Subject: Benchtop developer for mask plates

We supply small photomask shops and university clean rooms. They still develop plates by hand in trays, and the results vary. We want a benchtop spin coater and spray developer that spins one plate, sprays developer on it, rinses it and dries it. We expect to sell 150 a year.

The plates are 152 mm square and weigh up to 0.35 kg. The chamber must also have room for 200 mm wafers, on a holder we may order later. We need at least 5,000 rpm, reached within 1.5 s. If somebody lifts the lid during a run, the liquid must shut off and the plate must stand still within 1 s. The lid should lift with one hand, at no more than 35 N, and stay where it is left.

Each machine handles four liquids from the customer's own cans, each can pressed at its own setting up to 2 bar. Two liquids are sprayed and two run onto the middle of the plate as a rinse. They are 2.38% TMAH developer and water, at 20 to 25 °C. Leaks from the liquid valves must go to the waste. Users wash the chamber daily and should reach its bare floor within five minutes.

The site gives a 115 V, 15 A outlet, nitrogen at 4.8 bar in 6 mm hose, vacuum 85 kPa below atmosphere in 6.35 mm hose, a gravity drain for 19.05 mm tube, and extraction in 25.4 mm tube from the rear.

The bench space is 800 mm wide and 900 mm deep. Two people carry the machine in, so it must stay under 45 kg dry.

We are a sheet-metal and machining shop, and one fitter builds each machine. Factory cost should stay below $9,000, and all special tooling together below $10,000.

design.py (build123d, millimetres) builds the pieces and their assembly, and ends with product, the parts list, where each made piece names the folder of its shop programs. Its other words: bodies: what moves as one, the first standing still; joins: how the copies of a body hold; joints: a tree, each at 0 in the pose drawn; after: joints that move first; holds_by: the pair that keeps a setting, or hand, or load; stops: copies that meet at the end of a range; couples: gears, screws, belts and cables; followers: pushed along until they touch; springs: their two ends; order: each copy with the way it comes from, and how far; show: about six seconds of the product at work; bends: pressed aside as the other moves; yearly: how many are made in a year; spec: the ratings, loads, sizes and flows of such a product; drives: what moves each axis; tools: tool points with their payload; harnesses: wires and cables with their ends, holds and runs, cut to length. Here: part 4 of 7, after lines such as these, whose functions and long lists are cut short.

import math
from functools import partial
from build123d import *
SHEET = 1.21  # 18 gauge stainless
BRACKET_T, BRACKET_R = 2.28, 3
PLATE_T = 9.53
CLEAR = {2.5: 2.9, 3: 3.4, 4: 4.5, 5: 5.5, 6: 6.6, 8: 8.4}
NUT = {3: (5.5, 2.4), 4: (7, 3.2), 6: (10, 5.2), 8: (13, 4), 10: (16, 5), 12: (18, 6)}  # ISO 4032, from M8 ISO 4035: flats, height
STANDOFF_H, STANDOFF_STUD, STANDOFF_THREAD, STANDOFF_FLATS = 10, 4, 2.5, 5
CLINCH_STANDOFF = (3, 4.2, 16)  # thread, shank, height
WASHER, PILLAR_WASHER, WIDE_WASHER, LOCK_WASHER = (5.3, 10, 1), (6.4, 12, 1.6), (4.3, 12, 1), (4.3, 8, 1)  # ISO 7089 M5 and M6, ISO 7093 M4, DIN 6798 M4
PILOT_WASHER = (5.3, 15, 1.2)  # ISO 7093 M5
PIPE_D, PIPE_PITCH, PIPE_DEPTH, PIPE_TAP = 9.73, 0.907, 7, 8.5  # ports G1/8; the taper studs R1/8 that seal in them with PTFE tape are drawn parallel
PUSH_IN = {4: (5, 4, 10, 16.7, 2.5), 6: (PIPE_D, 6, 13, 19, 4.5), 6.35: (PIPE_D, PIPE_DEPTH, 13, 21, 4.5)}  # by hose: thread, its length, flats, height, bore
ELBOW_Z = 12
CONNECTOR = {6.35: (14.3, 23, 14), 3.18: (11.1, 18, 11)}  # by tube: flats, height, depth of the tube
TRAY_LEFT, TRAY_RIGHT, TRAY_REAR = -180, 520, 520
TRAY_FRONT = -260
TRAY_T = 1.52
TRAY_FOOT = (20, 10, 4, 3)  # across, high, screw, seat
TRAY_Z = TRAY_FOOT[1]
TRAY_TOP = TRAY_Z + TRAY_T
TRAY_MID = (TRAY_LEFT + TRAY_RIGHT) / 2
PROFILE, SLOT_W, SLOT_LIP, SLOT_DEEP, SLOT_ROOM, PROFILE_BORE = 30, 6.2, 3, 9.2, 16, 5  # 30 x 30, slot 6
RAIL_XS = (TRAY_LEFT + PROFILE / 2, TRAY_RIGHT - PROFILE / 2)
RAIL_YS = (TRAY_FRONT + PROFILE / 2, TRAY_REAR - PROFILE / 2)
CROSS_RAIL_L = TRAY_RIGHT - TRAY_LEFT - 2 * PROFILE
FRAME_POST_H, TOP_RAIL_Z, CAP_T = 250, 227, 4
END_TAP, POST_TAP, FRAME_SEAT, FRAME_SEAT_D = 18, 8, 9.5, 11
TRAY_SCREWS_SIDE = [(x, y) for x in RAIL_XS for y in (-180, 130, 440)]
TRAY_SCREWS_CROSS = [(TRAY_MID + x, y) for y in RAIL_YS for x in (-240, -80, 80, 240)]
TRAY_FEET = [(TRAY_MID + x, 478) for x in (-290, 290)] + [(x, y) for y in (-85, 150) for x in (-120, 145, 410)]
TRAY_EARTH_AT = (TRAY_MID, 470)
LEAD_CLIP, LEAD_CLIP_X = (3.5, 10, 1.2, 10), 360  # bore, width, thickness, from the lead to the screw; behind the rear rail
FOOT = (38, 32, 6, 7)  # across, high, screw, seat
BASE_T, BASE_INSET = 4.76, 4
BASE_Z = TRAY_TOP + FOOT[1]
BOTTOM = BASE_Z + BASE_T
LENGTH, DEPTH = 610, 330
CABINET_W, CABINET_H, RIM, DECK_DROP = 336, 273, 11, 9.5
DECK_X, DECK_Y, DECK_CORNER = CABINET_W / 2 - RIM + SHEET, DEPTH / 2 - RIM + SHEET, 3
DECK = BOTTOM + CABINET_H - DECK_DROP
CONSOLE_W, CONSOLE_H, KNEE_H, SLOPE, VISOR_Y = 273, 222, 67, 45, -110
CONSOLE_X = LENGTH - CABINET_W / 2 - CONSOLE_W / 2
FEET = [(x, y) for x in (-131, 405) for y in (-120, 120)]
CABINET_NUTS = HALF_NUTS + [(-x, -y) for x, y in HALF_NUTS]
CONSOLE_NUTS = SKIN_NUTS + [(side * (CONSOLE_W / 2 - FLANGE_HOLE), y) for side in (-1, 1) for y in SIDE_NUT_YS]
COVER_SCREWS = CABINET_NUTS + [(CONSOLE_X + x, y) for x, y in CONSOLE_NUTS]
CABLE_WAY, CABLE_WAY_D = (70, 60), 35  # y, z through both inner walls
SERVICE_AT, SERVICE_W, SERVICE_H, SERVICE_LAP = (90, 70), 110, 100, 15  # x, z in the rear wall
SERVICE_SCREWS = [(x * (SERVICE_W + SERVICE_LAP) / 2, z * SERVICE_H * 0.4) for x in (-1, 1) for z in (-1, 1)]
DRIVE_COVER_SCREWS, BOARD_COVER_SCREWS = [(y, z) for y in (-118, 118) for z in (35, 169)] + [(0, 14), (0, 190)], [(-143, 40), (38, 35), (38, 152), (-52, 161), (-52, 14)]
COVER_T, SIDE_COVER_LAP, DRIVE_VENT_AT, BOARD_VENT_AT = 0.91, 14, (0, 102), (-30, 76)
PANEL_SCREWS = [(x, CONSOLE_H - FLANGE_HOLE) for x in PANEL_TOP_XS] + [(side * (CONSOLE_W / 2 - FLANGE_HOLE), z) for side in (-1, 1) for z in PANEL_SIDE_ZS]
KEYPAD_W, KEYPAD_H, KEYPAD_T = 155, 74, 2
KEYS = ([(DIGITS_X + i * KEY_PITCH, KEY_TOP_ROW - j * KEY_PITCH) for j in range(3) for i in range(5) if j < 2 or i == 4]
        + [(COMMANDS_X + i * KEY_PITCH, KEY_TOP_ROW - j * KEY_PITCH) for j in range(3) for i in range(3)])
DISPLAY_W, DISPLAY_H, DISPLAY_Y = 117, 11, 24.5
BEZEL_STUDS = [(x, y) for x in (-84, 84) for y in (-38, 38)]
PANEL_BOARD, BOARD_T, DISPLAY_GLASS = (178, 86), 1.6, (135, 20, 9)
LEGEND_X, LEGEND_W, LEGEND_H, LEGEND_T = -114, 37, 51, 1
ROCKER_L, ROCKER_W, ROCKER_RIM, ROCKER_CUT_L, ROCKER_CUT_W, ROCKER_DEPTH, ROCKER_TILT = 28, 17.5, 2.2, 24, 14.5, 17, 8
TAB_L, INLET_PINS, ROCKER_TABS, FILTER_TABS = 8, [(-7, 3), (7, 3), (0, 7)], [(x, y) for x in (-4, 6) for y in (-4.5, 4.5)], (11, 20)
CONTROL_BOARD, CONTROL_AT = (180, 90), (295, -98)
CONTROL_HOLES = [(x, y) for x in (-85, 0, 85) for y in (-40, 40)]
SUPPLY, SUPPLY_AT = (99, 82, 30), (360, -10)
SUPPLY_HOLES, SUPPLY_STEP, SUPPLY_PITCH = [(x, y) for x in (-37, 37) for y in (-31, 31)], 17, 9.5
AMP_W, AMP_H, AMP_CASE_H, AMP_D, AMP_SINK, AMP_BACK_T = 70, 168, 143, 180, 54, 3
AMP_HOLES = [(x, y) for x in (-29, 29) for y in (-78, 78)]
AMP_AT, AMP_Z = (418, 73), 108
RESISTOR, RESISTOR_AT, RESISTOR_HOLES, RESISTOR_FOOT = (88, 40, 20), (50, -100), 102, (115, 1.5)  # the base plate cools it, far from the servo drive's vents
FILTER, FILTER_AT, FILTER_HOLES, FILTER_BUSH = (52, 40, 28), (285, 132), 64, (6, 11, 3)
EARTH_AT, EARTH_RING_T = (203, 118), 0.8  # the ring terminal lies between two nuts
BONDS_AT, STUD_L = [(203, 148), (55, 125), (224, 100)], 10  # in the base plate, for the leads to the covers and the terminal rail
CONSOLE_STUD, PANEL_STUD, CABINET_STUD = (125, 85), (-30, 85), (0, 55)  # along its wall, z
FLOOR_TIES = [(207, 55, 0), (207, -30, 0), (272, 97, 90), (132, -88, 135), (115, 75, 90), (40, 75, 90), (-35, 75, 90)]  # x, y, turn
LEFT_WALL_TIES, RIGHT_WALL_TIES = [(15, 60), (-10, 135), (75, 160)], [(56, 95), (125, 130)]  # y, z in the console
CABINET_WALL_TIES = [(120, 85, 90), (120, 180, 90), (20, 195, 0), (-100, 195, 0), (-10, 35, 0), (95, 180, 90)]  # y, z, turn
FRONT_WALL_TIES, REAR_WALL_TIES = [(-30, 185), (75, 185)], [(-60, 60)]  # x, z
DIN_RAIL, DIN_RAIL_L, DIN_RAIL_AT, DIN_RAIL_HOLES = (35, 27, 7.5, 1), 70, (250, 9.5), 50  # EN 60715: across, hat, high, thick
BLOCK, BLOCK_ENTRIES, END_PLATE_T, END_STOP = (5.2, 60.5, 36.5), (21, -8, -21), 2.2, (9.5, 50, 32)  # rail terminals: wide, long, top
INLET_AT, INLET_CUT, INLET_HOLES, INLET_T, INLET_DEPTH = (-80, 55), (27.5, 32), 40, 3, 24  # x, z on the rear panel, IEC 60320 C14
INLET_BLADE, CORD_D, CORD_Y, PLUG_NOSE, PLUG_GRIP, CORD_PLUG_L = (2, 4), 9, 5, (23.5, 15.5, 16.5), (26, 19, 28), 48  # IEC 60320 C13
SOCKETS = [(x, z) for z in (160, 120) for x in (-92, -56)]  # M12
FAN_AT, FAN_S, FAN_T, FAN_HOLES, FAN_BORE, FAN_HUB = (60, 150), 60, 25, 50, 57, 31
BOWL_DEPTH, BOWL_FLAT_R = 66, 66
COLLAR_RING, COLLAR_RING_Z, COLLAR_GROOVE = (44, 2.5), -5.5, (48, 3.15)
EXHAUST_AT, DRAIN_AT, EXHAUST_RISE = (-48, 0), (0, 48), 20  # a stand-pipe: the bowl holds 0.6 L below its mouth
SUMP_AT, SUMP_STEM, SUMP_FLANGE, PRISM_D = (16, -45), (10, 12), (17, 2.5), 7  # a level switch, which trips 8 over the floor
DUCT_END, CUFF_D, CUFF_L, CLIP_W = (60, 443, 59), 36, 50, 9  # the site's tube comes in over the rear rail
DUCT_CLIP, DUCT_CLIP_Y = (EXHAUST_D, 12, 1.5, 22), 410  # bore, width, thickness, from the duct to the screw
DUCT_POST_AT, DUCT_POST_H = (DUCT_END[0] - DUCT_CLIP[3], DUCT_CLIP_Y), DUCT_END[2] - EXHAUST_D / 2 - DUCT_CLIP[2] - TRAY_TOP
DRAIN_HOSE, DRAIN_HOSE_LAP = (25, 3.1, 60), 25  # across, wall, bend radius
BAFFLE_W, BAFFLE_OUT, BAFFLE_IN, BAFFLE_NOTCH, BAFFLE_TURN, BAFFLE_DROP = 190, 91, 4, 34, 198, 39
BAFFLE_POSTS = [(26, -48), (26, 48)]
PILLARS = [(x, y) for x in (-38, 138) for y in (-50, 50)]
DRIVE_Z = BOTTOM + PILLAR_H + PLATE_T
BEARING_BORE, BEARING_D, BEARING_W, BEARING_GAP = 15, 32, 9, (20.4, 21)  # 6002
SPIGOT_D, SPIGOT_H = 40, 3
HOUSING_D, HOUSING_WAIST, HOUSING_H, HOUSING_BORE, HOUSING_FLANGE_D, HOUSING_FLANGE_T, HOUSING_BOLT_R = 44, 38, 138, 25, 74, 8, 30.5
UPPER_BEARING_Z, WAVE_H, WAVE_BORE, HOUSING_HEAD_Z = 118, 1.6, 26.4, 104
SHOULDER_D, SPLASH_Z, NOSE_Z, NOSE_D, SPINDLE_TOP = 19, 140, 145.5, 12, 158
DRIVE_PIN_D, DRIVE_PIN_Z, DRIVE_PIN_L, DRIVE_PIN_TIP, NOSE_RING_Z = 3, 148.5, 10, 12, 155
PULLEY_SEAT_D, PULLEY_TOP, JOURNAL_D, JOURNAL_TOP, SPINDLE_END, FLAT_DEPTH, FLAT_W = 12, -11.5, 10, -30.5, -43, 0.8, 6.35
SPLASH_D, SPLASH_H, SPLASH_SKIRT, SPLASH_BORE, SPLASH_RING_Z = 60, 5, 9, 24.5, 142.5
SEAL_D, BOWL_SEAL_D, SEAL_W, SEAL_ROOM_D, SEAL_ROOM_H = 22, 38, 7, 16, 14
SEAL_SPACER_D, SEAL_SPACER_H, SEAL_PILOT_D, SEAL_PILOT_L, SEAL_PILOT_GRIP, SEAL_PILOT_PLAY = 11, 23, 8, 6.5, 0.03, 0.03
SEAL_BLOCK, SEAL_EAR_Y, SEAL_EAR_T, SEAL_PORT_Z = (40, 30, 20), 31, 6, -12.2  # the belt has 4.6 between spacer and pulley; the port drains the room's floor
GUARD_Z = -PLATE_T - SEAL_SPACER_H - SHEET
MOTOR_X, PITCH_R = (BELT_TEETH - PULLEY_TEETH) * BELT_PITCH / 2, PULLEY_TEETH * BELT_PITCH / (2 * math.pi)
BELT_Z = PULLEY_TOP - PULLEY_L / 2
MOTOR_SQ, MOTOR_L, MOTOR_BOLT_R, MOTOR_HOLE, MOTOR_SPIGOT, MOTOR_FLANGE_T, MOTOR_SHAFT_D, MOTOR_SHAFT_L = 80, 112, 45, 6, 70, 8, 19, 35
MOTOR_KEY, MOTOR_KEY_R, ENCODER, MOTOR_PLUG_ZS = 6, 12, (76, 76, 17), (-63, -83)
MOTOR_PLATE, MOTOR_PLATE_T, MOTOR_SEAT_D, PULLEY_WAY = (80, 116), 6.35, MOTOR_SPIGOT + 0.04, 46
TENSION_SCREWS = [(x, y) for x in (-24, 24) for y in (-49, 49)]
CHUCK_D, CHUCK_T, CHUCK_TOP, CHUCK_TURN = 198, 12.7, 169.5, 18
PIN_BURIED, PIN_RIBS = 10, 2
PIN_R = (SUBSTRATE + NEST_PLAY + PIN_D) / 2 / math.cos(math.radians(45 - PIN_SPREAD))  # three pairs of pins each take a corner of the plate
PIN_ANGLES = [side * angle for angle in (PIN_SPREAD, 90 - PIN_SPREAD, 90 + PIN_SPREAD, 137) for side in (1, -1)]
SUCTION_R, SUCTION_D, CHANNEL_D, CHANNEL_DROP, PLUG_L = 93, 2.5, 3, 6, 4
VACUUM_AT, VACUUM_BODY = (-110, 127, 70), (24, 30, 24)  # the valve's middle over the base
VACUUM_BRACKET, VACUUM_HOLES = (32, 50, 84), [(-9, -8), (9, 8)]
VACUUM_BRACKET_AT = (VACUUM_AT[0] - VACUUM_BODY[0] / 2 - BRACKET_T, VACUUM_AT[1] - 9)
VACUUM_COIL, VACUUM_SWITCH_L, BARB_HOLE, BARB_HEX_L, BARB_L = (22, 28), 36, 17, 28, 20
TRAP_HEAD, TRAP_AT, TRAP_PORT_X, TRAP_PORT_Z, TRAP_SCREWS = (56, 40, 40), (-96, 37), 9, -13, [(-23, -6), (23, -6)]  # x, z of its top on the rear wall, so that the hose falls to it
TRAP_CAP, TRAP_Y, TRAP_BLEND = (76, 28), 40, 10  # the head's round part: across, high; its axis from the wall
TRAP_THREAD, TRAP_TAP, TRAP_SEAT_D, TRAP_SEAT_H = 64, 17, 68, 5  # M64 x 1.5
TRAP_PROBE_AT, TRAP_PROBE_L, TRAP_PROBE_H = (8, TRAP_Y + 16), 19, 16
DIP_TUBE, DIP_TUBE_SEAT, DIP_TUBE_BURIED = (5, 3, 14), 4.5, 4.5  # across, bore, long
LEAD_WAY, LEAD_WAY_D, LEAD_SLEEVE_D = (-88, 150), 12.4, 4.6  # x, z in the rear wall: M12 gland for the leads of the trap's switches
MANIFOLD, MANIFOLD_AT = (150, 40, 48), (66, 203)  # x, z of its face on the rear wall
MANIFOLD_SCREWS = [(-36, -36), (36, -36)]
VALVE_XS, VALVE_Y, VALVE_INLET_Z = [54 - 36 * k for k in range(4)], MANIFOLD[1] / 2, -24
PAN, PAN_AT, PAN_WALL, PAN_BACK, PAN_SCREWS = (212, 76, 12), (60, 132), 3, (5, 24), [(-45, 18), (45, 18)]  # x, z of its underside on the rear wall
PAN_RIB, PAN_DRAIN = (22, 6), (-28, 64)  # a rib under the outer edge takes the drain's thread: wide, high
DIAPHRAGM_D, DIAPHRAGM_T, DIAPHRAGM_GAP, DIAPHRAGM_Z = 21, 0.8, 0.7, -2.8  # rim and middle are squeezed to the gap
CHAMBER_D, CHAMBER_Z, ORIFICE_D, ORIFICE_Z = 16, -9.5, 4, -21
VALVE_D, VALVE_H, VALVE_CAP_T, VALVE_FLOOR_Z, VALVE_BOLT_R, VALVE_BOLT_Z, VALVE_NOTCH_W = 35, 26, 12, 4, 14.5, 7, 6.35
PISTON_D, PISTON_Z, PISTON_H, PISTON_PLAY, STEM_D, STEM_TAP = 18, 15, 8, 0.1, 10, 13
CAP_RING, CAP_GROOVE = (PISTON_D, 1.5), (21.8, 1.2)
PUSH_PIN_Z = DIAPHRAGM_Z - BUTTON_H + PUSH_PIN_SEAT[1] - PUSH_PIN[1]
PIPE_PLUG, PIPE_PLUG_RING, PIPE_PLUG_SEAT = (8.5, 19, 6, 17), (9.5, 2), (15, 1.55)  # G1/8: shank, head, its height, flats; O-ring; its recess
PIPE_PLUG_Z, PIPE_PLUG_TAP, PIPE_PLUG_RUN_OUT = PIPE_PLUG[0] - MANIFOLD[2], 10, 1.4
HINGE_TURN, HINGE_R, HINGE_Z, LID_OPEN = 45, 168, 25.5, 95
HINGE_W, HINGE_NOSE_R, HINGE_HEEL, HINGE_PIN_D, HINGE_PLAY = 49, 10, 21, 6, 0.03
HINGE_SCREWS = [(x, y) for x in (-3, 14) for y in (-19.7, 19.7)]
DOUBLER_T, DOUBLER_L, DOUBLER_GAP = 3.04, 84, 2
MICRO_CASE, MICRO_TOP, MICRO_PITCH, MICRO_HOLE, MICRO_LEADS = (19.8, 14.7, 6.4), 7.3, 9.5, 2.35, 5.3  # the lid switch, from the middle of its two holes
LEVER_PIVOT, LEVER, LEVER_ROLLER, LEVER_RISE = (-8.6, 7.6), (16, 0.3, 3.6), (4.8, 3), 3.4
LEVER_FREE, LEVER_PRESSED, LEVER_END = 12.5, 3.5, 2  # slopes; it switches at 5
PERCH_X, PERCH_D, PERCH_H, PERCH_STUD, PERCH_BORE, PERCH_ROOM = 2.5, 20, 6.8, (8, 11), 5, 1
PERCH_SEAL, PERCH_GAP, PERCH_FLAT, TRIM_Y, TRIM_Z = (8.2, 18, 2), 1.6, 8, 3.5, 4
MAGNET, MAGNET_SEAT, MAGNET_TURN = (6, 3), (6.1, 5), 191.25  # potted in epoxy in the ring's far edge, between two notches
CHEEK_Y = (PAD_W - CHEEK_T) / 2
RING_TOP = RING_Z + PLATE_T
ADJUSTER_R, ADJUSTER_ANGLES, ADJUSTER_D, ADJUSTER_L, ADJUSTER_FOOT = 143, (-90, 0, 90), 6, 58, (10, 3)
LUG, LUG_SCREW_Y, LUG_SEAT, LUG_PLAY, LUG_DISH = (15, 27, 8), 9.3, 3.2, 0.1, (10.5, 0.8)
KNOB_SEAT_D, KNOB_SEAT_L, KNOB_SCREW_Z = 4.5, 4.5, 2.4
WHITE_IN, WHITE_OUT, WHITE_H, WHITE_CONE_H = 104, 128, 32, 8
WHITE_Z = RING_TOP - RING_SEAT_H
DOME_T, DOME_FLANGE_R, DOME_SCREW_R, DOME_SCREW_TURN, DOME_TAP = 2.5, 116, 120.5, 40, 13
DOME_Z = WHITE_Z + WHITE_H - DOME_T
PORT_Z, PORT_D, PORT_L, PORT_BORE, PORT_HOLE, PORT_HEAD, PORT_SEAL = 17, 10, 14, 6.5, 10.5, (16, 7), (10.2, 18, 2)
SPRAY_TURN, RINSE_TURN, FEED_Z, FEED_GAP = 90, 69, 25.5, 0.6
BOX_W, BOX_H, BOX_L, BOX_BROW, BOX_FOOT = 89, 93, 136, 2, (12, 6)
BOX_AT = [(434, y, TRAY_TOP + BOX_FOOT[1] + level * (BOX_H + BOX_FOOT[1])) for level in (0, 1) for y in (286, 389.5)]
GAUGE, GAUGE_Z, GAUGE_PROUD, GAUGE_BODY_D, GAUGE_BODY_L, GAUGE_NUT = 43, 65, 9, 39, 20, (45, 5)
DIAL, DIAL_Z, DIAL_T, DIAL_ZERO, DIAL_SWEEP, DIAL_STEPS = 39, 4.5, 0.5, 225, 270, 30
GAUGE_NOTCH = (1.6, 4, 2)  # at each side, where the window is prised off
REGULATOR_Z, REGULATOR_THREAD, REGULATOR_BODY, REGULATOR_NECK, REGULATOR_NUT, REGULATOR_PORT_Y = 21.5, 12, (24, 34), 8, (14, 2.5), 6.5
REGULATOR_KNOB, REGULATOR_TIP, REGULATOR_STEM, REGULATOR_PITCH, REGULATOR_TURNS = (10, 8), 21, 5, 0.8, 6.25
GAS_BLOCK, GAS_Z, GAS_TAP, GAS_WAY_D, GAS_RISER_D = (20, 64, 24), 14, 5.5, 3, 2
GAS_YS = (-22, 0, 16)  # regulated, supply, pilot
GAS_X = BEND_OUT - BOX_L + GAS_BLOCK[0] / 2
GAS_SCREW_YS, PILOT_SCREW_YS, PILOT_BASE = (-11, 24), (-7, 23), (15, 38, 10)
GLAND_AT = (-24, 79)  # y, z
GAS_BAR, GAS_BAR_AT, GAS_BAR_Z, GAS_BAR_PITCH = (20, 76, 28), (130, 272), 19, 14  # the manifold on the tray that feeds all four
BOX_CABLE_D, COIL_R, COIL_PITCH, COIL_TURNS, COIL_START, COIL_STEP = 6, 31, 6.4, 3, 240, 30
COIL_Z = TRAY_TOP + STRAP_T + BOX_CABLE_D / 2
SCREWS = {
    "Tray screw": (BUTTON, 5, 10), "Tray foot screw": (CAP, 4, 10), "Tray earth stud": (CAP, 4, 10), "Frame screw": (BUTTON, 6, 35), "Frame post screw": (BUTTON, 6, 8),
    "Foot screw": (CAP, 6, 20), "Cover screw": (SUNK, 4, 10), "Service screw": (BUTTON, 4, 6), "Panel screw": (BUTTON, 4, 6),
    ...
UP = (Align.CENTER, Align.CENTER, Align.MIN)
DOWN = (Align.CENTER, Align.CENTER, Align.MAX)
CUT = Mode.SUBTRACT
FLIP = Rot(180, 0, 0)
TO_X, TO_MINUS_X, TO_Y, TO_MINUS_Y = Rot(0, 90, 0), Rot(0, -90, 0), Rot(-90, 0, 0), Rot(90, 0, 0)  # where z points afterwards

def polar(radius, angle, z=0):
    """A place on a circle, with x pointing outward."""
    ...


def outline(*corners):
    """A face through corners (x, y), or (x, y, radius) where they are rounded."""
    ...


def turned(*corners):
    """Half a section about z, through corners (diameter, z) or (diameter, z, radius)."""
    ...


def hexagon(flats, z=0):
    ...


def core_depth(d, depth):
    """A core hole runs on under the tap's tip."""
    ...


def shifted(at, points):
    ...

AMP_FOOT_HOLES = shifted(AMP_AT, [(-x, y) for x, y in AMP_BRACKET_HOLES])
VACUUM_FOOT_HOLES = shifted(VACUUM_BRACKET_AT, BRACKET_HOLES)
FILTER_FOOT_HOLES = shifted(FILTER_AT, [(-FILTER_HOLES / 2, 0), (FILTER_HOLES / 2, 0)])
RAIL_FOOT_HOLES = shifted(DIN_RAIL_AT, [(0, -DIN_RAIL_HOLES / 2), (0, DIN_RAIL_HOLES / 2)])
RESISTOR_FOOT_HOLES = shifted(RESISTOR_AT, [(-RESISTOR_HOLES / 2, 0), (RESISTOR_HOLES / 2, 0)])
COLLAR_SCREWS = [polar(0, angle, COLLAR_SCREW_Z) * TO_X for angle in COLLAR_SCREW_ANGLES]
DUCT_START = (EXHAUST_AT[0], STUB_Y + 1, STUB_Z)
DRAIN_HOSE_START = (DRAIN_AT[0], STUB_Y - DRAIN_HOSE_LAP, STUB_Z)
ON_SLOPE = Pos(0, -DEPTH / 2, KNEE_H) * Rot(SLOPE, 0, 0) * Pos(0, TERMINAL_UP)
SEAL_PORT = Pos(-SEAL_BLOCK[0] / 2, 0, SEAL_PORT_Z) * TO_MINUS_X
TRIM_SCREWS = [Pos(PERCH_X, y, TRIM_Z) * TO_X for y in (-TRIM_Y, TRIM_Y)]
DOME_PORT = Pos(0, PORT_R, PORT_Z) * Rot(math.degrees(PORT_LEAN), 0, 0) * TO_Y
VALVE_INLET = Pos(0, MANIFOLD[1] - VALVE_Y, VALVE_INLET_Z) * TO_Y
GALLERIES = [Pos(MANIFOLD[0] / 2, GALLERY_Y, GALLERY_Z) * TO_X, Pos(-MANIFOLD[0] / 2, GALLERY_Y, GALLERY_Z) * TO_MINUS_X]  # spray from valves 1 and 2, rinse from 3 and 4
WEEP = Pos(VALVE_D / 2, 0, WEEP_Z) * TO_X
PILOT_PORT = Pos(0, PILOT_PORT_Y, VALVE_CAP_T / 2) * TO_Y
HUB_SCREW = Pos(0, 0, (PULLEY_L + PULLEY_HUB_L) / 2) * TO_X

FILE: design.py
def make_trap_switch():
    with BuildPart() as switch:
        revolve(turned((0, -TRAP_PROBE_L), (PRISM_D, PRISM_D / 2 - TRAP_PROBE_L), (PRISM_D, -PIPE_DEPTH), (PIPE_D, -PIPE_DEPTH), (PIPE_D, 0), (8, 0), (8, TRAP_PROBE_H), (0, TRAP_PROBE_H)), Axis.Z)
        extrude(hexagon(14), TRAP_PROBE_H / 2)
    return switch.part


def make_push_in(hose):
    thread, long, flats, high, bore = PUSH_IN[hose]
    with BuildPart() as fitting:
        revolve(turned((0, -long), (thread, -long), (thread, 0), (flats - 1, 0), (flats - 1, high - 2.5), (hose + 2, high - 2.5), (hose + 2, high - 1.4),
                       (hose + 4, high - 1.4), (hose + 4, high), (0, high)), Axis.Z)
        extrude(hexagon(flats), 5)
        with Locations((0, 0, high)):
            CounterBoreHole(bore / 2, hose / 2 + 0.1, high - 3)
    return fitting.part


def make_elbow(tube):
    thread, long, flats, reach, bore = PUSH_IN[tube]
    with BuildPart() as elbow:
        revolve(turned((0, -long), (thread, -long), (thread, 0), (flats - 2, 0), (flats - 2, ELBOW_Z), (0, ELBOW_Z)), Axis.Z)
        extrude(hexagon(flats), 4)
        with Locations(Pos(0, reach, ELBOW_Z) * TO_Y):
            Cylinder(flats / 2 - 0.5, reach + flats / 2, align=DOWN)
            CounterBoreHole(bore / 2, tube / 2 + 0.1, 12, reach + 2)
        Hole(bore / 2 - 0.1, ELBOW_Z)
    return elbow.part


def make_connector(tube):
    """A compression fitting with its nut and ferrule."""
    flats, high, deep = CONNECTOR[tube]
    with BuildPart() as connector:
        revolve(turned((0, -PIPE_DEPTH), (PIPE_D, -PIPE_DEPTH), (PIPE_D, 0.75 * high), (flats - 0.5, 0.75 * high), (flats - 0.5, high, 1), (0, high)), Axis.Z)
        extrude(hexagon(flats), 0.2 * high)
        extrude(hexagon(flats, 0.75 * high), -0.35 * high)
        with Locations((0, 0, high)):
            CounterBoreHole(0.37 * tube, tube / 2, deep)
    return connector.part


def make_nozzle():
    with BuildPart() as nozzle:
        revolve(turned((0, -PIPE_DEPTH), (PIPE_D, -PIPE_DEPTH), (PIPE_D, 0), (12, 0), (12, 15), (0, 15)), Axis.Z)
        extrude(hexagon(14.3, 2), 4.5)
        extrude(hexagon(12.7, 8), 7)
        extrude(Plane.YZ * outline((0, 10), (1.6, 13), (1.6, 15), (-1.6, 15), (-1.6, 13)), 8, both=True, mode=CUT)
        with Locations(Pos(0, 0, -PIPE_DEPTH) * FLIP):
            CounterBoreHole(0.6, 2.5, 15)
    return nozzle.part


VACUUM_PORTS = [Pos(0, VACUUM_BODY[1] / 2) * TO_Y, Pos(0, -VACUUM_BODY[1] / 2) * TO_MINUS_Y]
VACUUM_TAPS = [Pos(-VACUUM_BODY[0] / 2, y, z) * TO_MINUS_X for y, z in VACUUM_HOLES]
REGULATOR_PORTS = [Pos(side * REGULATOR_PORT_Y, 0, -SHEET - REGULATOR_BODY[1]) * FLIP * Rot(0, 0, 90) for side in (-1, 1)]
GAUGE_PORT = Pos(0, 0, -GAUGE_BODY_L) * FLIP


def make_vacuum_valve():
    with BuildPart() as valve:
        Box(*VACUUM_BODY)
        with BuildSketch():
            RectangleRounded(*VACUUM_COIL, 4)
        extrude(amount=42)
        Cylinder(6, 48, align=UP)
        with Locations(*VACUUM_PORTS):
            CounterBoreHole(1.25, PIPE_D / 2, PIPE_DEPTH + 1)
        with Locations(*VACUUM_TAPS):
            Hole(2, 7)
    return valve.part


def make_barb():
    teeth = [(d, BARB_HEX_L + 4 * k) for k in range(1, 5) for d in (6.2, 7.4)]
    with BuildPart() as barb:
        revolve(turned((0, -PIPE_DEPTH), (PIPE_D, -PIPE_DEPTH), (PIPE_D, 0), (6.2, 0), *teeth, (6.2, BARB_HEX_L + BARB_L), (0, BARB_HEX_L + BARB_L)), Axis.Z)
        extrude(hexagon(14), BARB_HEX_L)
        Hole(2)
    return barb.part


def make_vacuum_switch():
    with BuildPart() as switch:
        revolve(turned((3, 0), (3, -PIPE_DEPTH), (PIPE_D, -PIPE_DEPTH), (PIPE_D, 6), (20, 6), (20, VACUUM_SWITCH_L, 2), (0, VACUUM_SWITCH_L), (0, 0)), Axis.Z)
        extrude(hexagon(14), 6)
    return switch.part


def make_pilot_valve():
    with BuildPart() as valve:
        with Locations((0, sum(PILOT_SCREW_YS) / 2)):
            Box(*PILOT_BASE, align=UP)
            Box(PILOT_BASE[0], 20, 40, align=UP)
        with Locations(*[(0, y) for y in PILOT_SCREW_YS]):
            Hole(CLEAR[3] / 2)
        with Locations(*[(0, y) for y in GAS_YS[1:]]):
            Hole(0.8, 5)
    return valve.part


def make_gland(cable_d):
    with BuildPart() as gland:
        revolve(turned((0, -8), (12, -8), (12, 5.5), (16.7, 5.5), (16.7, 17), (12, 22), (0, 22)), Axis.Z)
        extrude(hexagon(15), 3.5)
        Hole(cable_d / 2 + 0.25)
    return gland.part


def make_gauge_case():
    with BuildPart() as case:
        with BuildSketch():
            RectangleRounded(GAUGE, GAUGE, 2)
        extrude(amount=GAUGE_PROUD - 1)
        with Locations((0, 0, DIAL_Z)):
            Box(DIAL + 2, DIAL + 2, GAUGE_PROUD, align=UP, mode=CUT)
        Cylinder(GAUGE_BODY_D / 2, GAUGE_BODY_L, align=DOWN)
        Hole(0.8, DIAL_Z)
        with Locations(GAUGE_PORT):
            Hole(2.5, 6)
    return case.part


def make_gauge_dial():
    with BuildPart() as dial:
        with BuildSketch():
            Rectangle(DIAL - 1, DIAL - 1)
            Circle(1.2, mode=CUT)
            for k in range(DIAL_STEPS + 1):
                turn = DIAL_ZERO - k * DIAL_SWEEP / DIAL_STEPS
                edge = (DIAL / 2 - 1.8) / max(abs(math.cos(math.radians(turn))), abs(math.sin(math.radians(turn))))
                with Locations(polar(edge, turn)):
                    Rectangle(*((2.4, 0.3) if k % 5 else (5.5, 0.5)), align=(Align.MAX, Align.CENTER), mode=CUT)
        extrude(amount=DIAL_T)
    return dial.part


def make_gauge_pointer():
    with BuildPart() as pointer:
        with BuildSketch(Plane.XY.offset(DIAL_Z + 1.5)):
            Polygon((18, 0.2), (0, 1.2), (-4, 1.3), (-7, 2.8), (-8.5, 0), (-7, -2.8), (-4, -1.3), (0, -1.2), (18, -0.2), align=None)
            Circle(2.7)
        extrude(amount=0.4)
        Cylinder(0.75, DIAL_Z + 2.3, align=UP)
    return pointer.part


def make_gauge_window():
    with BuildPart() as window:
        Box(DIAL + 2, DIAL + 2, GAUGE_PROUD - DIAL_Z, align=UP)
        chamfer(window.edges().group_by(Axis.Z)[-1], 0.7)
        Box(DIAL - 1, DIAL - 1, GAUGE_PROUD - DIAL_Z - 1.2, align=UP, mode=CUT)
        with Locations(*[(side * (DIAL + 2) / 2, 0, GAUGE_PROUD - DIAL_Z) for side in (-1, 1)]):
            Box(*GAUGE_NOTCH, align=DOWN, mode=CUT)
    return window.part


def make_regulator():
    d, long = REGULATOR_BODY
    with BuildPart() as body:
        revolve(turned((0, -SHEET - long), (d, -SHEET - long), (d, -SHEET), (REGULATOR_THREAD, -SHEET), (REGULATOR_THREAD, REGULATOR_NECK - 0.6),
                       (REGULATOR_THREAD - 1.2, REGULATOR_NECK), (0, REGULATOR_NECK)), Axis.Z)
        Hole(REGULATOR_STEM / 2, REGULATOR_NECK)
        with Locations(*REGULATOR_PORTS):
            Hole(2.5, 6)
    return body.part


def make_regulator_knob():
    d, high = REGULATOR_KNOB
    with BuildPart() as knob:
        with Locations((0, 0, REGULATOR_TIP)):
            Cylinder(d / 2, high, align=DOWN)
        chamfer(knob.edges().filter_by(GeomType.CIRCLE), 0.5)
        with PolarLocations(d / 2, 24, 7.5):
            Box(0.55, 0.55, 2 * REGULATOR_TIP, rotation=(0, 0, 45), mode=CUT)  # straight knurl
        Cylinder(REGULATOR_STEM / 2, REGULATOR_TIP - high, align=UP)
    return knob.part


# ================================================================ places
def at_height(points, z, turn=Rot()):
    return [Pos(x, y, z) * turn for x, y in points]


def on(frames, places):
    """Each place in each frame."""
    frames, places = [each if isinstance(each, list) else [each] for each in (frames, places)]
    return [frame * place for frame in frames for place in places]


def lifted(places, z):
    return on(places, Pos(0, 0, z))


def behind(places, z=SHEET):
    return on(places, Pos(0, 0, -z) * FLIP)


def on_back(points, x=0):
    """Places on the rear walls, with z pointing out and y up."""
    return [Pos(x + along, DEPTH / 2, BOTTOM + z) * TO_Y * HALF_TURN for along, z in points]


def on_coil(x, y, step):
    """A place on a coil of cable that is wound outward and anticlockwise."""
    return Pos(x, y) * polar(COIL_R + COIL_PITCH * max(step, 0) * COIL_STEP / 360, COIL_START + step * COIL_STEP, COIL_Z)


HALF_TURN, QUARTER_TURN = Rot(0, 0, 180), Rot(0, 0, 90)
RAIL_Z, BOWL_FLOOR = TRAY_TOP + PROFILE / 2, DECK - BOWL_DEPTH
CROSS_RAILS = [Pos(TRAY_MID, y, z) * TO_X for y, z in ((RAIL_YS[0], RAIL_Z), (RAIL_YS[1], RAIL_Z), (RAIL_YS[1], TRAY_TOP + TOP_RAIL_Z))]
FRAME_POSTS = [Pos(x, RAIL_YS[1], TRAY_TOP) * turn for x, turn in zip(RAIL_XS, (HALF_TURN, Rot()))]
RAIL_BACK = Pos(LEAD_CLIP_X, TRAY_REAR, RAIL_Z) * TO_Y * HALF_TURN
CLIPPED_LEAD = RAIL_BACK * Pos(0, LEAD_CLIP[3], LEAD_CLIP[0] / 2 + LEAD_CLIP[2]) * TO_MINUS_X
CONSOLE = Pos(CONSOLE_X, 0, BOTTOM)
TERMINAL = CONSOLE * ON_SLOPE
SWITCH = TERMINAL * Pos(LEGEND_X, 0, LEGEND_T) * QUARTER_TURN
ROCKER_PIVOT = SWITCH * Pos(0, 0, ROCKER_RIM / 2)
STANDOFFS = on(TERMINAL, at_height(BEZEL_STUDS, -SHEET, FLIP))
CONTROLLER = Pos(*CONTROL_AT, BASE_Z)
SERVO_DRIVE = Pos(AMP_AT[0] - BRACKET_T, AMP_AT[1], BOTTOM + AMP_Z) * HALF_TURN * Location(Plane.YZ)
SERVO_DRIVE_HOLES = on(SERVO_DRIVE, at_height(AMP_HOLES, 0))
FILTER_TERMINALS = [Pos(*FILTER_AT, BOTTOM) * turn * Pos(FILTER[0] / 2, side * FILTER_TABS[0], FILTER_TABS[1]) * TO_X for turn in (HALF_TURN, Rot()) for side in (-1, 1)]
INLET, FAN = on_back([INLET_AT, FAN_AT], CONSOLE_X)
INLET_EARS = on(INLET, [Pos(-INLET_HOLES / 2, 0), Pos(INLET_HOLES / 2, 0)])
FAN_CORNERS = on(FAN, GridLocations(FAN_HOLES, FAN_HOLES, 2, 2).locations)
SERVICE_HOLES, PANEL_HOLES = on_back(shifted(SERVICE_AT, SERVICE_SCREWS)), on_back(PANEL_SCREWS, CONSOLE_X)
LEFT_WALL, RIGHT_WALL = [Pos(x, 0, BOTTOM) * Location(Plane.YZ) for x in (-CABINET_W / 2, LENGTH - CABINET_W / 2)]
SIDE_COVER_HOLES = on(LEFT_WALL, at_height(DRIVE_COVER_SCREWS, 0, FLIP)) + on(RIGHT_WALL, at_height(BOARD_COVER_SCREWS, 0))
EARTH_POINTS = at_height([EARTH_AT] + BONDS_AT, BOTTOM)
COVER_STUDS = [CONSOLE * Pos(-CONSOLE_W / 2, *CONSOLE_STUD) * TO_X] + on(on_back([PANEL_STUD], CONSOLE_X) + on_back([CABINET_STUD]), FLIP)
BAFFLE_FEET = on(Pos(0, 0, BOWL_FLOOR) * Rot(0, 0, BAFFLE_TURN), at_height(BAFFLE_POSTS, 0))
DUCT_CUFFS, SUMP = [Pos(*DUCT_START) * TO_Y * HALF_TURN, Pos(*DUCT_END) * TO_Y], Pos(*SUMP_AT, BOWL_FLOOR)
DUCT_POST, COLLAR = Pos(*DUCT_POST_AT, TRAY_TOP) * Rot(0, 0, -90), Pos(0, 0, BOWL_FLOOR - SHEET)
TERMINAL_RAIL = Pos(*DIN_RAIL_AT, BOTTOM) * QUARTER_TURN
TIE_MOUNTS = {  # by what they stick on
    "Base plate-1": [Pos(x, y, BOTTOM) * Rot(0, 0, turn) for x, y, turn in FLOOR_TIES],
    "Console left side-1": on(CONSOLE, [Pos(SHEET - CONSOLE_W / 2, *at) * TO_X for at in LEFT_WALL_TIES]),
    "Console right side-1": on(CONSOLE, [Pos(CONSOLE_W / 2 - SHEET, *at) * TO_MINUS_X for at in RIGHT_WALL_TIES]),
    "Cabinet front-1": ([Pos(CABINET_W / 2 - SHEET, y, BOTTOM + z) * TO_MINUS_X * Rot(0, 0, turn) for y, z, turn in CABINET_WALL_TIES]
                        + [Pos(x, SHEET - DEPTH / 2, BOTTOM + z) * TO_Y * QUARTER_TURN for x, z in FRONT_WALL_TIES]),
    "Cabinet rear-1": behind(on_back(REAR_WALL_TIES)),
}

DRIVE = Pos(0, 0, DRIVE_Z)
SPINDLE = DRIVE * Rot(0, 0, CHUCK_TURN)
SPINDLE_PULLEY = SPINDLE * Pos(0, 0, BELT_Z)
CHUCK = SPINDLE * Pos(0, 0, CHUCK_TOP)
BEARINGS = lifted(DRIVE, -SPIGOT_H) + lifted(DRIVE, UPPER_BEARING_Z)
MOTOR = DRIVE * Pos(MOTOR_X, 0, MOTOR_PLATE_T)
MOTOR_PULLEY = Pos(MOTOR_X, 0) * SPINDLE_PULLEY
MOTOR_BOLTS = on(MOTOR, [polar(MOTOR_BOLT_R, 45 + 90 * k, MOTOR_FLANGE_T) for k in range(4)])
TENSION_BOLTS = on(MOTOR, at_height(TENSION_SCREWS, 0))
SEALS = DRIVE * Pos(0, 0, GUARD_Z)
SEAL_EARS = on(DRIVE, at_height([(0, -SEAL_EAR_Y), (0, SEAL_EAR_Y)], -PLATE_T))
SEAL_OUTLET = SEALS * SEAL_PORT
VACUUM_VALVE = Pos(0, 0, BOTTOM) * Pos(*VACUUM_AT)
BARB, VACUUM_OUTLET = on(VACUUM_VALVE, VACUUM_PORTS)
TRAP = Pos(TRAP_AT[0], DEPTH / 2, BOTTOM + TRAP_AT[1])
TRAP_BOWL = TRAP * Pos(0, TRAP_Y, -TRAP_HEAD[2])
TRAP_PORTS = on(TRAP, [Pos(x, 0, TRAP_PORT_Z) * TO_MINUS_Y * QUARTER_TURN for x in (-TRAP_PORT_X, TRAP_PORT_X)])
TRAP_HOLES = on(TRAP, [Pos(x, 0, z) * TO_Y for x, z in TRAP_SCREWS])

DISPENSE, DRIP_PAN = Pos(MANIFOLD_AT[0], DEPTH / 2, BOTTOM + MANIFOLD_AT[1]) * Rot(0, 180, 0), Pos(PAN_AT[0], DEPTH / 2, BOTTOM + PAN_AT[1])
PAN_HOLES = on(DRIP_PAN, [Pos(x, 0, z) * TO_Y for x, z in PAN_SCREWS])
MANIFOLD_HOLES = on(DISPENSE, [Pos(x, 0, z) * TO_Y for x, z in MANIFOLD_SCREWS])
MANIFOLD_OUTLETS = on(DISPENSE, GALLERIES)
VALVES = on(DISPENSE, [Pos(x, VALVE_Y) for x in VALVE_XS])
VALVE_CAPS = lifted(VALVES, VALVE_H)

ON_DECK = Pos(0, 0, DECK)
LID = ON_DECK * Rot(0, 0, HINGE_TURN)
HINGE = LID * Pos(HINGE_R, 0)
HINGE_AXIS = HINGE * Pos(0, 0, HINGE_Z) * TO_Y
HINGE_ENDS = lifted([HINGE_AXIS * FLIP, HINGE_AXIS], HINGE_W / 2)

PERCH, FAR_EDGE = HINGE * Pos(PERCH_X, 0), LID * Rot(0, 0, MAGNET_TURN)
LID_SWITCH = PERCH * Pos(-MICRO_LEADS, 0, PERCH_H) * QUARTER_TURN
LEVER_AXIS = LID_SWITCH * Pos(*LEVER_PIVOT, MICRO_CASE[2] / 2)
CHEEKS = on(HINGE, at_height([(0, -CHEEK_Y), (0, CHEEK_Y)], HINGE_Z))
LUGS = on(LID, [polar(ADJUSTER_R, angle, RING_TOP) for angle in ADJUSTER_ANGLES])
KNOBS = lifted(LUGS, LUG_PLAY + ADJUSTER_L - KNOB_SEAT_L)
DOME_CLAMPS = on(ON_DECK, [polar(DOME_SCREW_R, DOME_SCREW_TURN + 90 * k, WHITE_Z + WHITE_H) for k in range(4)])
PORT = ON_DECK * Pos(0, 0, DOME_Z) * DOME_PORT
FEEDS = on(ON_DECK, [polar(0, turn, FEED_Z) * TO_X * QUARTER_TURN for turn in (SPRAY_TURN, RINSE_TURN)])
FEEDS_IN, FEEDS_OUT = behind(FEEDS, FEED_GAP - WHITE_IN), lifted(FEEDS, WHITE_OUT)

BOXES = [Pos(*at) for at in BOX_AT]
GAUGES, REGULATORS = [on(BOXES, Pos(0, 0, z) * Location(Plane.YZ)) for z in (GAUGE_Z, REGULATOR_Z)]
GAS_BLOCKS = on(BOXES, Pos(GAS_X, 0, SHEET))
GAS_PORTS_OUT = [Pos(-GAS_BLOCK[0] / 2, y, GAS_Z) * TO_MINUS_X for y in GAS_YS]
GAS_PORTS_IN = [Pos(GAS_BLOCK[0] / 2, y, GAS_Z) * TO_X for y in GAS_YS[:2]] + [Pos(0, GAS_YS[0], GAS_BLOCK[2])]
GAS_MANIFOLD = Pos(*GAS_BAR_AT, TRAY_TOP)
GLANDS = on(BOXES, Pos(-BOX_L, *GLAND_AT) * TO_MINUS_X)

PLACES = {
    "Tray": [Pos(0, 0, TRAY_Z)],
    "Side rail": [Pos(x, TRAY_FRONT, RAIL_Z) * TO_Y * turn for x, turn in zip(RAIL_XS, (HALF_TURN, Rot()))],
    "Cross rail": CROSS_RAILS,
    "Frame post": FRAME_POSTS,
    "Profile cap": lifted(FRAME_POSTS, FRAME_POST_H) + [Pos(x, TRAY_FRONT, RAIL_Z) * TO_MINUS_Y for x in RAIL_XS],
    "Slot nut": at_height(TRAY_SCREWS_CROSS, TRAY_TOP + SLOT_LIP, FLIP) + at_height(TRAY_SCREWS_SIDE, TRAY_TOP + SLOT_LIP, QUARTER_TURN * FLIP) + lifted(RAIL_BACK, -SLOT_LIP),
    "Tray screw": at_height(TRAY_SCREWS_CROSS + TRAY_SCREWS_SIDE, TRAY_Z, FLIP),
    "Frame screw": lifted(on(CROSS_RAILS[::2], [FLIP, Rot()]), CROSS_RAIL_L / 2 + PROFILE - FRAME_SEAT) + [Pos(x, TRAY_REAR - FRAME_SEAT, RAIL_Z) * TO_Y for x in RAIL_XS],
    "Frame post screw": behind(FRAME_POSTS, TRAY_T),
    "Tray foot": at_height(TRAY_FEET, TRAY_Z),
    "Tray foot screw": at_height(TRAY_FEET, TRAY_TOP),
    "Tray foot nut": at_height(TRAY_FEET, TRAY_Z - TRAY_FOOT[3], FLIP),

    "Base plate": [Pos(0, 0, BASE_Z)],
    "Foot": at_height(FEET, BASE_Z),
    "Foot screw": at_height(FEET, BASE_Z - FOOT[3], FLIP),
    "Foot nut": at_height(FEET, BOTTOM),
    "Cabinet front": [Pos(0, 0, BOTTOM)],
    "Cabinet rear": [Pos(0, 0, BOTTOM)],
    "Cabinet nut": at_height(CABINET_NUTS, BOTTOM + SHEET),
    "Cover screw": at_height(COVER_SCREWS, BASE_Z, FLIP),
    "Service cover": on_back([SERVICE_AT]),
    "Service nut": behind(SERVICE_HOLES),
    "Service screw": lifted(SERVICE_HOLES, COVER_T),
    "Drive cover": lifted(LEFT_WALL, -COVER_T),
    "Board cover": [RIGHT_WALL],
    "Side cover nut": behind(SIDE_COVER_HOLES),
    "Side cover screw": lifted(SIDE_COVER_HOLES, COVER_T),
    "Deck": [ON_DECK],
    "Deck corner": on(lifted(ON_DECK, -SHEET), GridLocations(2 * DECK_X - DECK_CORNER, 2 * DECK_Y - DECK_CORNER, 2, 2).locations),
    "Bowl": [Pos(0, 0, BOWL_FLOOR)],
    "Bowl collar": [COLLAR],
    "Collar screw": lifted(on(COLLAR, COLLAR_SCREWS), HOUSING_D / 2 + SCREWS["Collar screw"][2]),
    "Collar O-ring": lifted(COLLAR, COLLAR_RING_Z),
    "Bowl seal": lifted(DRIVE, HOUSING_H - SEAL_W),
    "Sump seal": [SUMP],
    "Sump switch": lifted(SUMP, 0.85 * PORT_SEAL[2]),
    "Sump nut": behind(SUMP),
    "Exhaust pipe": [Pos(*EXHAUST_AT, BOWL_FLOOR)],
    "Drain pipe": [Pos(*DRAIN_AT, BOWL_FLOOR)],
    "Exhaust duct": [Pos(*DUCT_START)],
    "Duct post": [DUCT_POST],
    "Duct clip": lifted(DUCT_POST, DUCT_POST_H),
    "Duct post screw": behind(DUCT_POST, TRAY_T) + lifted(DUCT_POST, DUCT_POST_H + 2 * DUCT_CLIP[2]),
    "Cuff": DUCT_CUFFS,
    "Hose clip": on(DUCT_CUFFS, [Pos(0, 0, -CUFF_L / 4), Pos(0, 0, CUFF_L / 4)]),
    "Drain hose": [Pos(*DRAIN_HOSE_START)],
    "Drain clip": lifted(Pos(*DRAIN_HOSE_START) * TO_Y, DRAIN_HOSE_LAP / 2),
    "Baffle post": BAFFLE_FEET,
    "Baffle": [Pos(0, 0, DECK - BAFFLE_DROP) * Rot(0, 0, BAFFLE_TURN)],
    "Baffle screw": lifted(BAFFLE_FEET, BOWL_DEPTH - BAFFLE_DROP + SHEET),

    "Console skin": [CONSOLE],
    "Console left side": [CONSOLE * Pos(-CONSOLE_W / 2, 0)],
    "Console right side": [CONSOLE * Pos(CONSOLE_W / 2, 0)],
    "Console nut": on(CONSOLE, at_height(CONSOLE_NUTS, SHEET)),
    "Rear panel": [CONSOLE * Pos(0, DEPTH / 2) * TO_MINUS_Y],
    "Panel nut": behind(PANEL_HOLES, 2 * SHEET),
    "Panel screw": PANEL_HOLES,
    "Grommet": [CONSOLE * Pos(SHEET - CONSOLE_W / 2, *CABLE_WAY) * TO_X],
    "Bezel": [TERMINAL],
    "Keypad": [TERMINAL],
    "Key": on(TERMINAL, at_height(KEYS, KEYPAD_T)),
    "Display window": [TERMINAL * Pos(0, DISPLAY_Y)],
    "Display": [TERMINAL * Pos(0, DISPLAY_Y, -SHEET - STANDOFF_H)],
    "Panel board": lifted(TERMINAL, -SHEET - STANDOFF_H - BOARD_T),
    "Legend plate": [TERMINAL * Pos(LEGEND_X, 0)],
    "Power switch": [SWITCH],
    "Rocker": [ROCKER_PIVOT * Rot(0, ROCKER_TILT, 0)],

    "Controller board": lifted(CONTROLLER, CLINCH_STANDOFF[2]),
    "Board standoff": on(CONTROLLER, at_height(CONTROL_HOLES, 0)),
    "Board screw": on(CONTROLLER, at_height(CONTROL_HOLES, CLINCH_STANDOFF[2] + BOARD_T)),
    "Standoff": STANDOFFS,
    "Panel board screw": lifted(STANDOFFS, STANDOFF_H + BOARD_T),
    "Power supply": [Pos(*SUPPLY_AT, BOTTOM) * HALF_TURN],
    "Supply screw": at_height(shifted(SUPPLY_AT, SUPPLY_HOLES), BASE_Z, FLIP),
    "Drive bracket": [Pos(*AMP_AT, BOTTOM) * HALF_TURN],
    "Bracket washer": at_height(AMP_FOOT_HOLES + VACUUM_FOOT_HOLES, BOTTOM + BRACKET_T),
    "Bracket screw": at_height(AMP_FOOT_HOLES + VACUUM_FOOT_HOLES, BOTTOM + BRACKET_T + LOCK_WASHER[2]),
    "Servo drive sink": [SERVO_DRIVE],
    "Servo drive": [SERVO_DRIVE],
    "Servo drive nut": behind(SERVO_DRIVE_HOLES, BRACKET_T),
    "Servo drive screw": lifted(SERVO_DRIVE_HOLES, AMP_BACK_T),
    "Brake resistor": [Pos(*RESISTOR_AT, BOTTOM)],
    "Resistor screw": at_height(RESISTOR_FOOT_HOLES, BOTTOM + RESISTOR_FOOT[1]),
    "Mains filter": [Pos(*FILTER_AT, BOTTOM)],
    "Filter bush": FILTER_TERMINALS,
    "Filter tab": lifted(FILTER_TERMINALS, FILTER_BUSH[2]),
    "Filter screw": at_height(FILTER_FOOT_HOLES, BOTTOM + 1),
    "Terminal rail": [TERMINAL_RAIL],
    "Terminal rail screw": at_height(RAIL_FOOT_HOLES, BOTTOM + DIN_RAIL[3]),
    "Live terminal": [TERMINAL_RAIL * Pos(BLOCK[0], 0)],
    "Neutral terminal": [TERMINAL_RAIL],
    "Earth terminal": [TERMINAL_RAIL * Pos(-BLOCK[0], 0)],
    "End plate": [TERMINAL_RAIL * Pos(1.5 * BLOCK[0] + END_PLATE_T / 2, 0)],
    "End stop": on(TERMINAL_RAIL, [Pos(1.5 * BLOCK[0] + END_PLATE_T + END_STOP[0] / 2, 0), Pos(-1.5 * BLOCK[0] - END_STOP[0] / 2, 0)]),
    "Earth stud": behind(EARTH_POINTS, BASE_T),
    "Earth washer": EARTH_POINTS + [Pos(*TRAY_EARTH_AT, TRAY_TOP)],
    "Earth nut": on(EARTH_POINTS, [Pos(0, 0, LOCK_WASHER[2] + k * (NUT[4][1] + EARTH_RING_T)) for k in range(2)]) + [Pos(*TRAY_EARTH_AT, TRAY_Z) * FLIP],
    "Bonding stud": COVER_STUDS,
    "Bonding washer": lifted(COVER_STUDS, SHEET),
    "Bonding nut": lifted(COVER_STUDS, SHEET + LOCK_WASHER[2] + EARTH_RING_T),
    "Tray earth stud": [Pos(*TRAY_EARTH_AT, TRAY_TOP + LOCK_WASHER[2])],
    "Lead clip": [RAIL_BACK],
    "Lead clip screw": lifted(RAIL_BACK, 2 * LEAD_CLIP[2]),
    "Tie mount": [place for places in TIE_MOUNTS.values() for place in places],
    "Mains inlet": [INLET],
    "Cord plug": [INLET * Pos(0, CORD_Y, INLET_T)],
    "Inlet screw": lifted(INLET_EARS, INLET_T),
    "Inlet nut": behind(INLET_EARS),
    "Socket": on_back(SOCKETS, CONSOLE_X),
    "Socket nut": behind(on_back(SOCKETS, CONSOLE_X)),
    "Fan frame": behind(FAN),
    "Fan rotor": behind(FAN),
    "Fan screw": FAN_CORNERS,
    "Fan nut": behind(FAN_CORNERS, SHEET + FAN_T),

    "Pillar": at_height(PILLARS, BOTTOM),
    "Pillar washer": at_height(PILLARS, BASE_Z, FLIP),
    "Pillar foot screw": at_height(PILLARS, BASE_Z - PILLAR_WASHER[2], FLIP),
    "Pillar head screw": at_height(PILLARS, DRIVE_Z),
    "Drive plate": [DRIVE],
    "Bearing housing": [DRIVE],
    "Housing screw": on(DRIVE, [polar(HOUSING_BOLT_R, 45 + 90 * k, HOUSING_FLANGE_T) for k in range(4)]),
    "Wave washer": lifted(DRIVE, UPPER_BEARING_Z - WAVE_H),
    "Bearing outer ring": BEARINGS,
    "Bearing inner ring": BEARINGS,
    "Bearing spacer": lifted(DRIVE, BEARING_W - SPIGOT_H),
    "Spindle": [SPINDLE],
    "Spindle nut": behind(SPINDLE, SPIGOT_H),
    "Spindle pulley": [SPINDLE_PULLEY],
    "Spindle pulley screw": [SPINDLE_PULLEY * Pos(PULLEY_SEAT_D / 2 - FLAT_DEPTH + SCREWS["Spindle pulley screw"][2], 0) * TO_X],
    "Belt": lifted(DRIVE, BELT_Z),
    "Motor plate": lifted(MOTOR, -MOTOR_PLATE_T),
    "Motor": [MOTOR * Rot(0, 180, 0)],
    "Motor shaft": [MOTOR * Rot(0, 0, CHUCK_TURN) * FLIP],
    "Motor pulley": [MOTOR_PULLEY],
    "Motor pulley screw": lifted(MOTOR_PULLEY * HUB_SCREW, MOTOR_KEY_R + SCREWS["Motor pulley screw"][2]),
    "Washer": MOTOR_BOLTS + TENSION_BOLTS + lifted(MANIFOLD_HOLES, MANIFOLD[1]) + lifted(TRAP_HOLES, TRAP_HEAD[1]),
    "Motor screw": lifted(MOTOR_BOLTS, WASHER[2]),
    "Tension screw": lifted(TENSION_BOLTS, WASHER[2]),
    "Belt guard": [DRIVE],
    "Seal spacer": SEAL_EARS,
    "Seal block": [SEALS],
    "Seal block washer": behind(SEAL_EARS, SEAL_SPACER_H + SHEET + SEAL_EAR_T),
    "Seal block screw": behind(SEAL_EARS, SEAL_SPACER_H + SHEET + SEAL_EAR_T + PILOT_WASHER[2]),
    "Shaft seal": lifted(SEALS, -SEAL_W),
    "Splash collar": lifted(SPINDLE, SPLASH_Z),
    "Splash O-ring": lifted(SPINDLE, SPLASH_RING_Z),
    "Drive pin": [SPINDLE * Pos(DRIVE_PIN_TIP - DRIVE_PIN_L, 0, DRIVE_PIN_Z) * TO_X],
    "Nose O-ring": lifted(SPINDLE, NOSE_RING_Z),
    "Chuck": [CHUCK],
    "Chuck pin": on(CHUCK, [polar(PIN_R, angle, -PIN_BURIED) for angle in PIN_ANGLES]),
    "Channel plug": on(CHUCK, [polar(CHUCK_D / 2 - PLUG_L - 0.1, 90 * k, -CHANNEL_DROP) * TO_X for k in range(4)]),
    "Chuck screw": [CHUCK],

    "Vacuum bracket": [Pos(*VACUUM_BRACKET_AT, BOTTOM)],
    "Vacuum valve": [VACUUM_VALVE],
    "Vacuum valve screw": lifted(on(VACUUM_VALVE, VACUUM_TAPS), BRACKET_T),
    "Vacuum barb": [BARB],
    "Trap head": [TRAP],
    "Trap bowl": [TRAP_BOWL],
    "Trap O-ring": lifted(TRAP_BOWL, TRAP_SEAT_H / 2),
    "Dip tube": [TRAP * Pos(-TRAP_PORT_X, TRAP_HEAD[1] / 2, core_depth(TRAP_THREAD, TRAP_TAP) + DIP_TUBE_BURIED - TRAP_HEAD[2]) * FLIP],
    "Trap nut": behind(TRAP_HOLES),
    "Trap screw": lifted(TRAP_HOLES, TRAP_HEAD[1] + WASHER[2]),
    "Vacuum switch": [TRAP * Pos(TRAP_PORT_X, TRAP_HEAD[1] / 2)],
    "Trap switch": [TRAP * Pos(*TRAP_PROBE_AT, TRAP_CAP[1] - TRAP_HEAD[2])],
    "Lead gland": on_back([LEAD_WAY]),
    "Lead gland nut": behind(on_back([LEAD_WAY])),
    "Suction fitting": [SEAL_OUTLET, TRAP_PORTS[0]],
    "Vacuum fitting": [VACUUM_OUTLET, TRAP_PORTS[1]],
    "Dispense manifold": [DISPENSE],
    "Manifold nut": behind(MANIFOLD_HOLES),
    "Manifold screw": lifted(MANIFOLD_HOLES, MANIFOLD[1] + WASHER[2]),
    "Drip pan": [DRIP_PAN],
    "Drip pan nut": behind(PAN_HOLES),
    "Drip pan screw": lifted(PAN_HOLES, PAN_BACK[0]),
    "Pan fitting": [DRIP_PAN * Pos(*PAN_DRAIN, -PAN_RIB[1]) * FLIP],
    "Valve insert": on(VALVES, PolarLocations(VALVE_BOLT_R, 4, 45).locations),
    "Poppet": lifted(VALVES, ORIFICE_Z),
    "Poppet spring": lifted(VALVES, PIPE_PLUG_Z),
    "Valve plug ring": behind(VALVES, MANIFOLD[2] - PIPE_PLUG_SEAT[1] / 2),
    "Valve plug": behind(VALVES, MANIFOLD[2]),

    "Diaphragm": lifted(VALVES, DIAPHRAGM_Z),
    "Valve button": lifted(VALVES, DIAPHRAGM_Z),
    "Push pin": lifted(VALVES, PUSH_PIN_Z),
    "Valve cylinder": VALVES,
    "Weep plug": on(VALVES, WEEP),
    "Piston spring": lifted(VALVES, VALVE_FLOOR_Z),
    "Valve piston": lifted(VALVES, PISTON_Z),
    "Piston O-ring": lifted(VALVES, PISTON_Z + PISTON_H / 2),
    "Cap O-ring": lifted(VALVES, VALVE_H - CAP_GROOVE[1] / 2),
    "Valve cap": VALVE_CAPS,
    "Valve screw": on(lifted(VALVE_CAPS, VALVE_BOLT_Z), PolarLocations(VALVE_BOLT_R, 4, 45).locations),
    "Suck-back screw": lifted(VALVES, PISTON_Z + PISTON_H + SCREWS["Suck-back screw"][2]),
    "Suck-back nut": lifted(VALVE_CAPS, VALVE_CAP_T),
    "Valve connector": MANIFOLD_OUTLETS[:1] + on(VALVES, VALVE_INLET),
    "Rinse elbow": MANIFOLD_OUTLETS[1:],
    "Pilot fitting": on(VALVE_CAPS, PILOT_PORT),

    "Hinge base": [HINGE],
    "Hinge doubler": lifted(ON_DECK, -SHEET),
    "Hinge screw": on(HINGE, at_height(HINGE_SCREWS, -SHEET - DOUBLER_T, FLIP)),
    "Hinge cartridge": HINGE_ENDS,
    "Switch perch": [PERCH],
    "Perch seal": [PERCH],
    "Trim screw": lifted(on(HINGE, TRIM_SCREWS), PERCH_FLAT + SCREWS["Trim screw"][2]),
    "Perch nut": behind(PERCH, SHEET + DOUBLER_T),
    "Lid switch": [LID_SWITCH],
    "Switch lever": [LEVER_AXIS * Rot(0, 0, LEVER_PRESSED)],
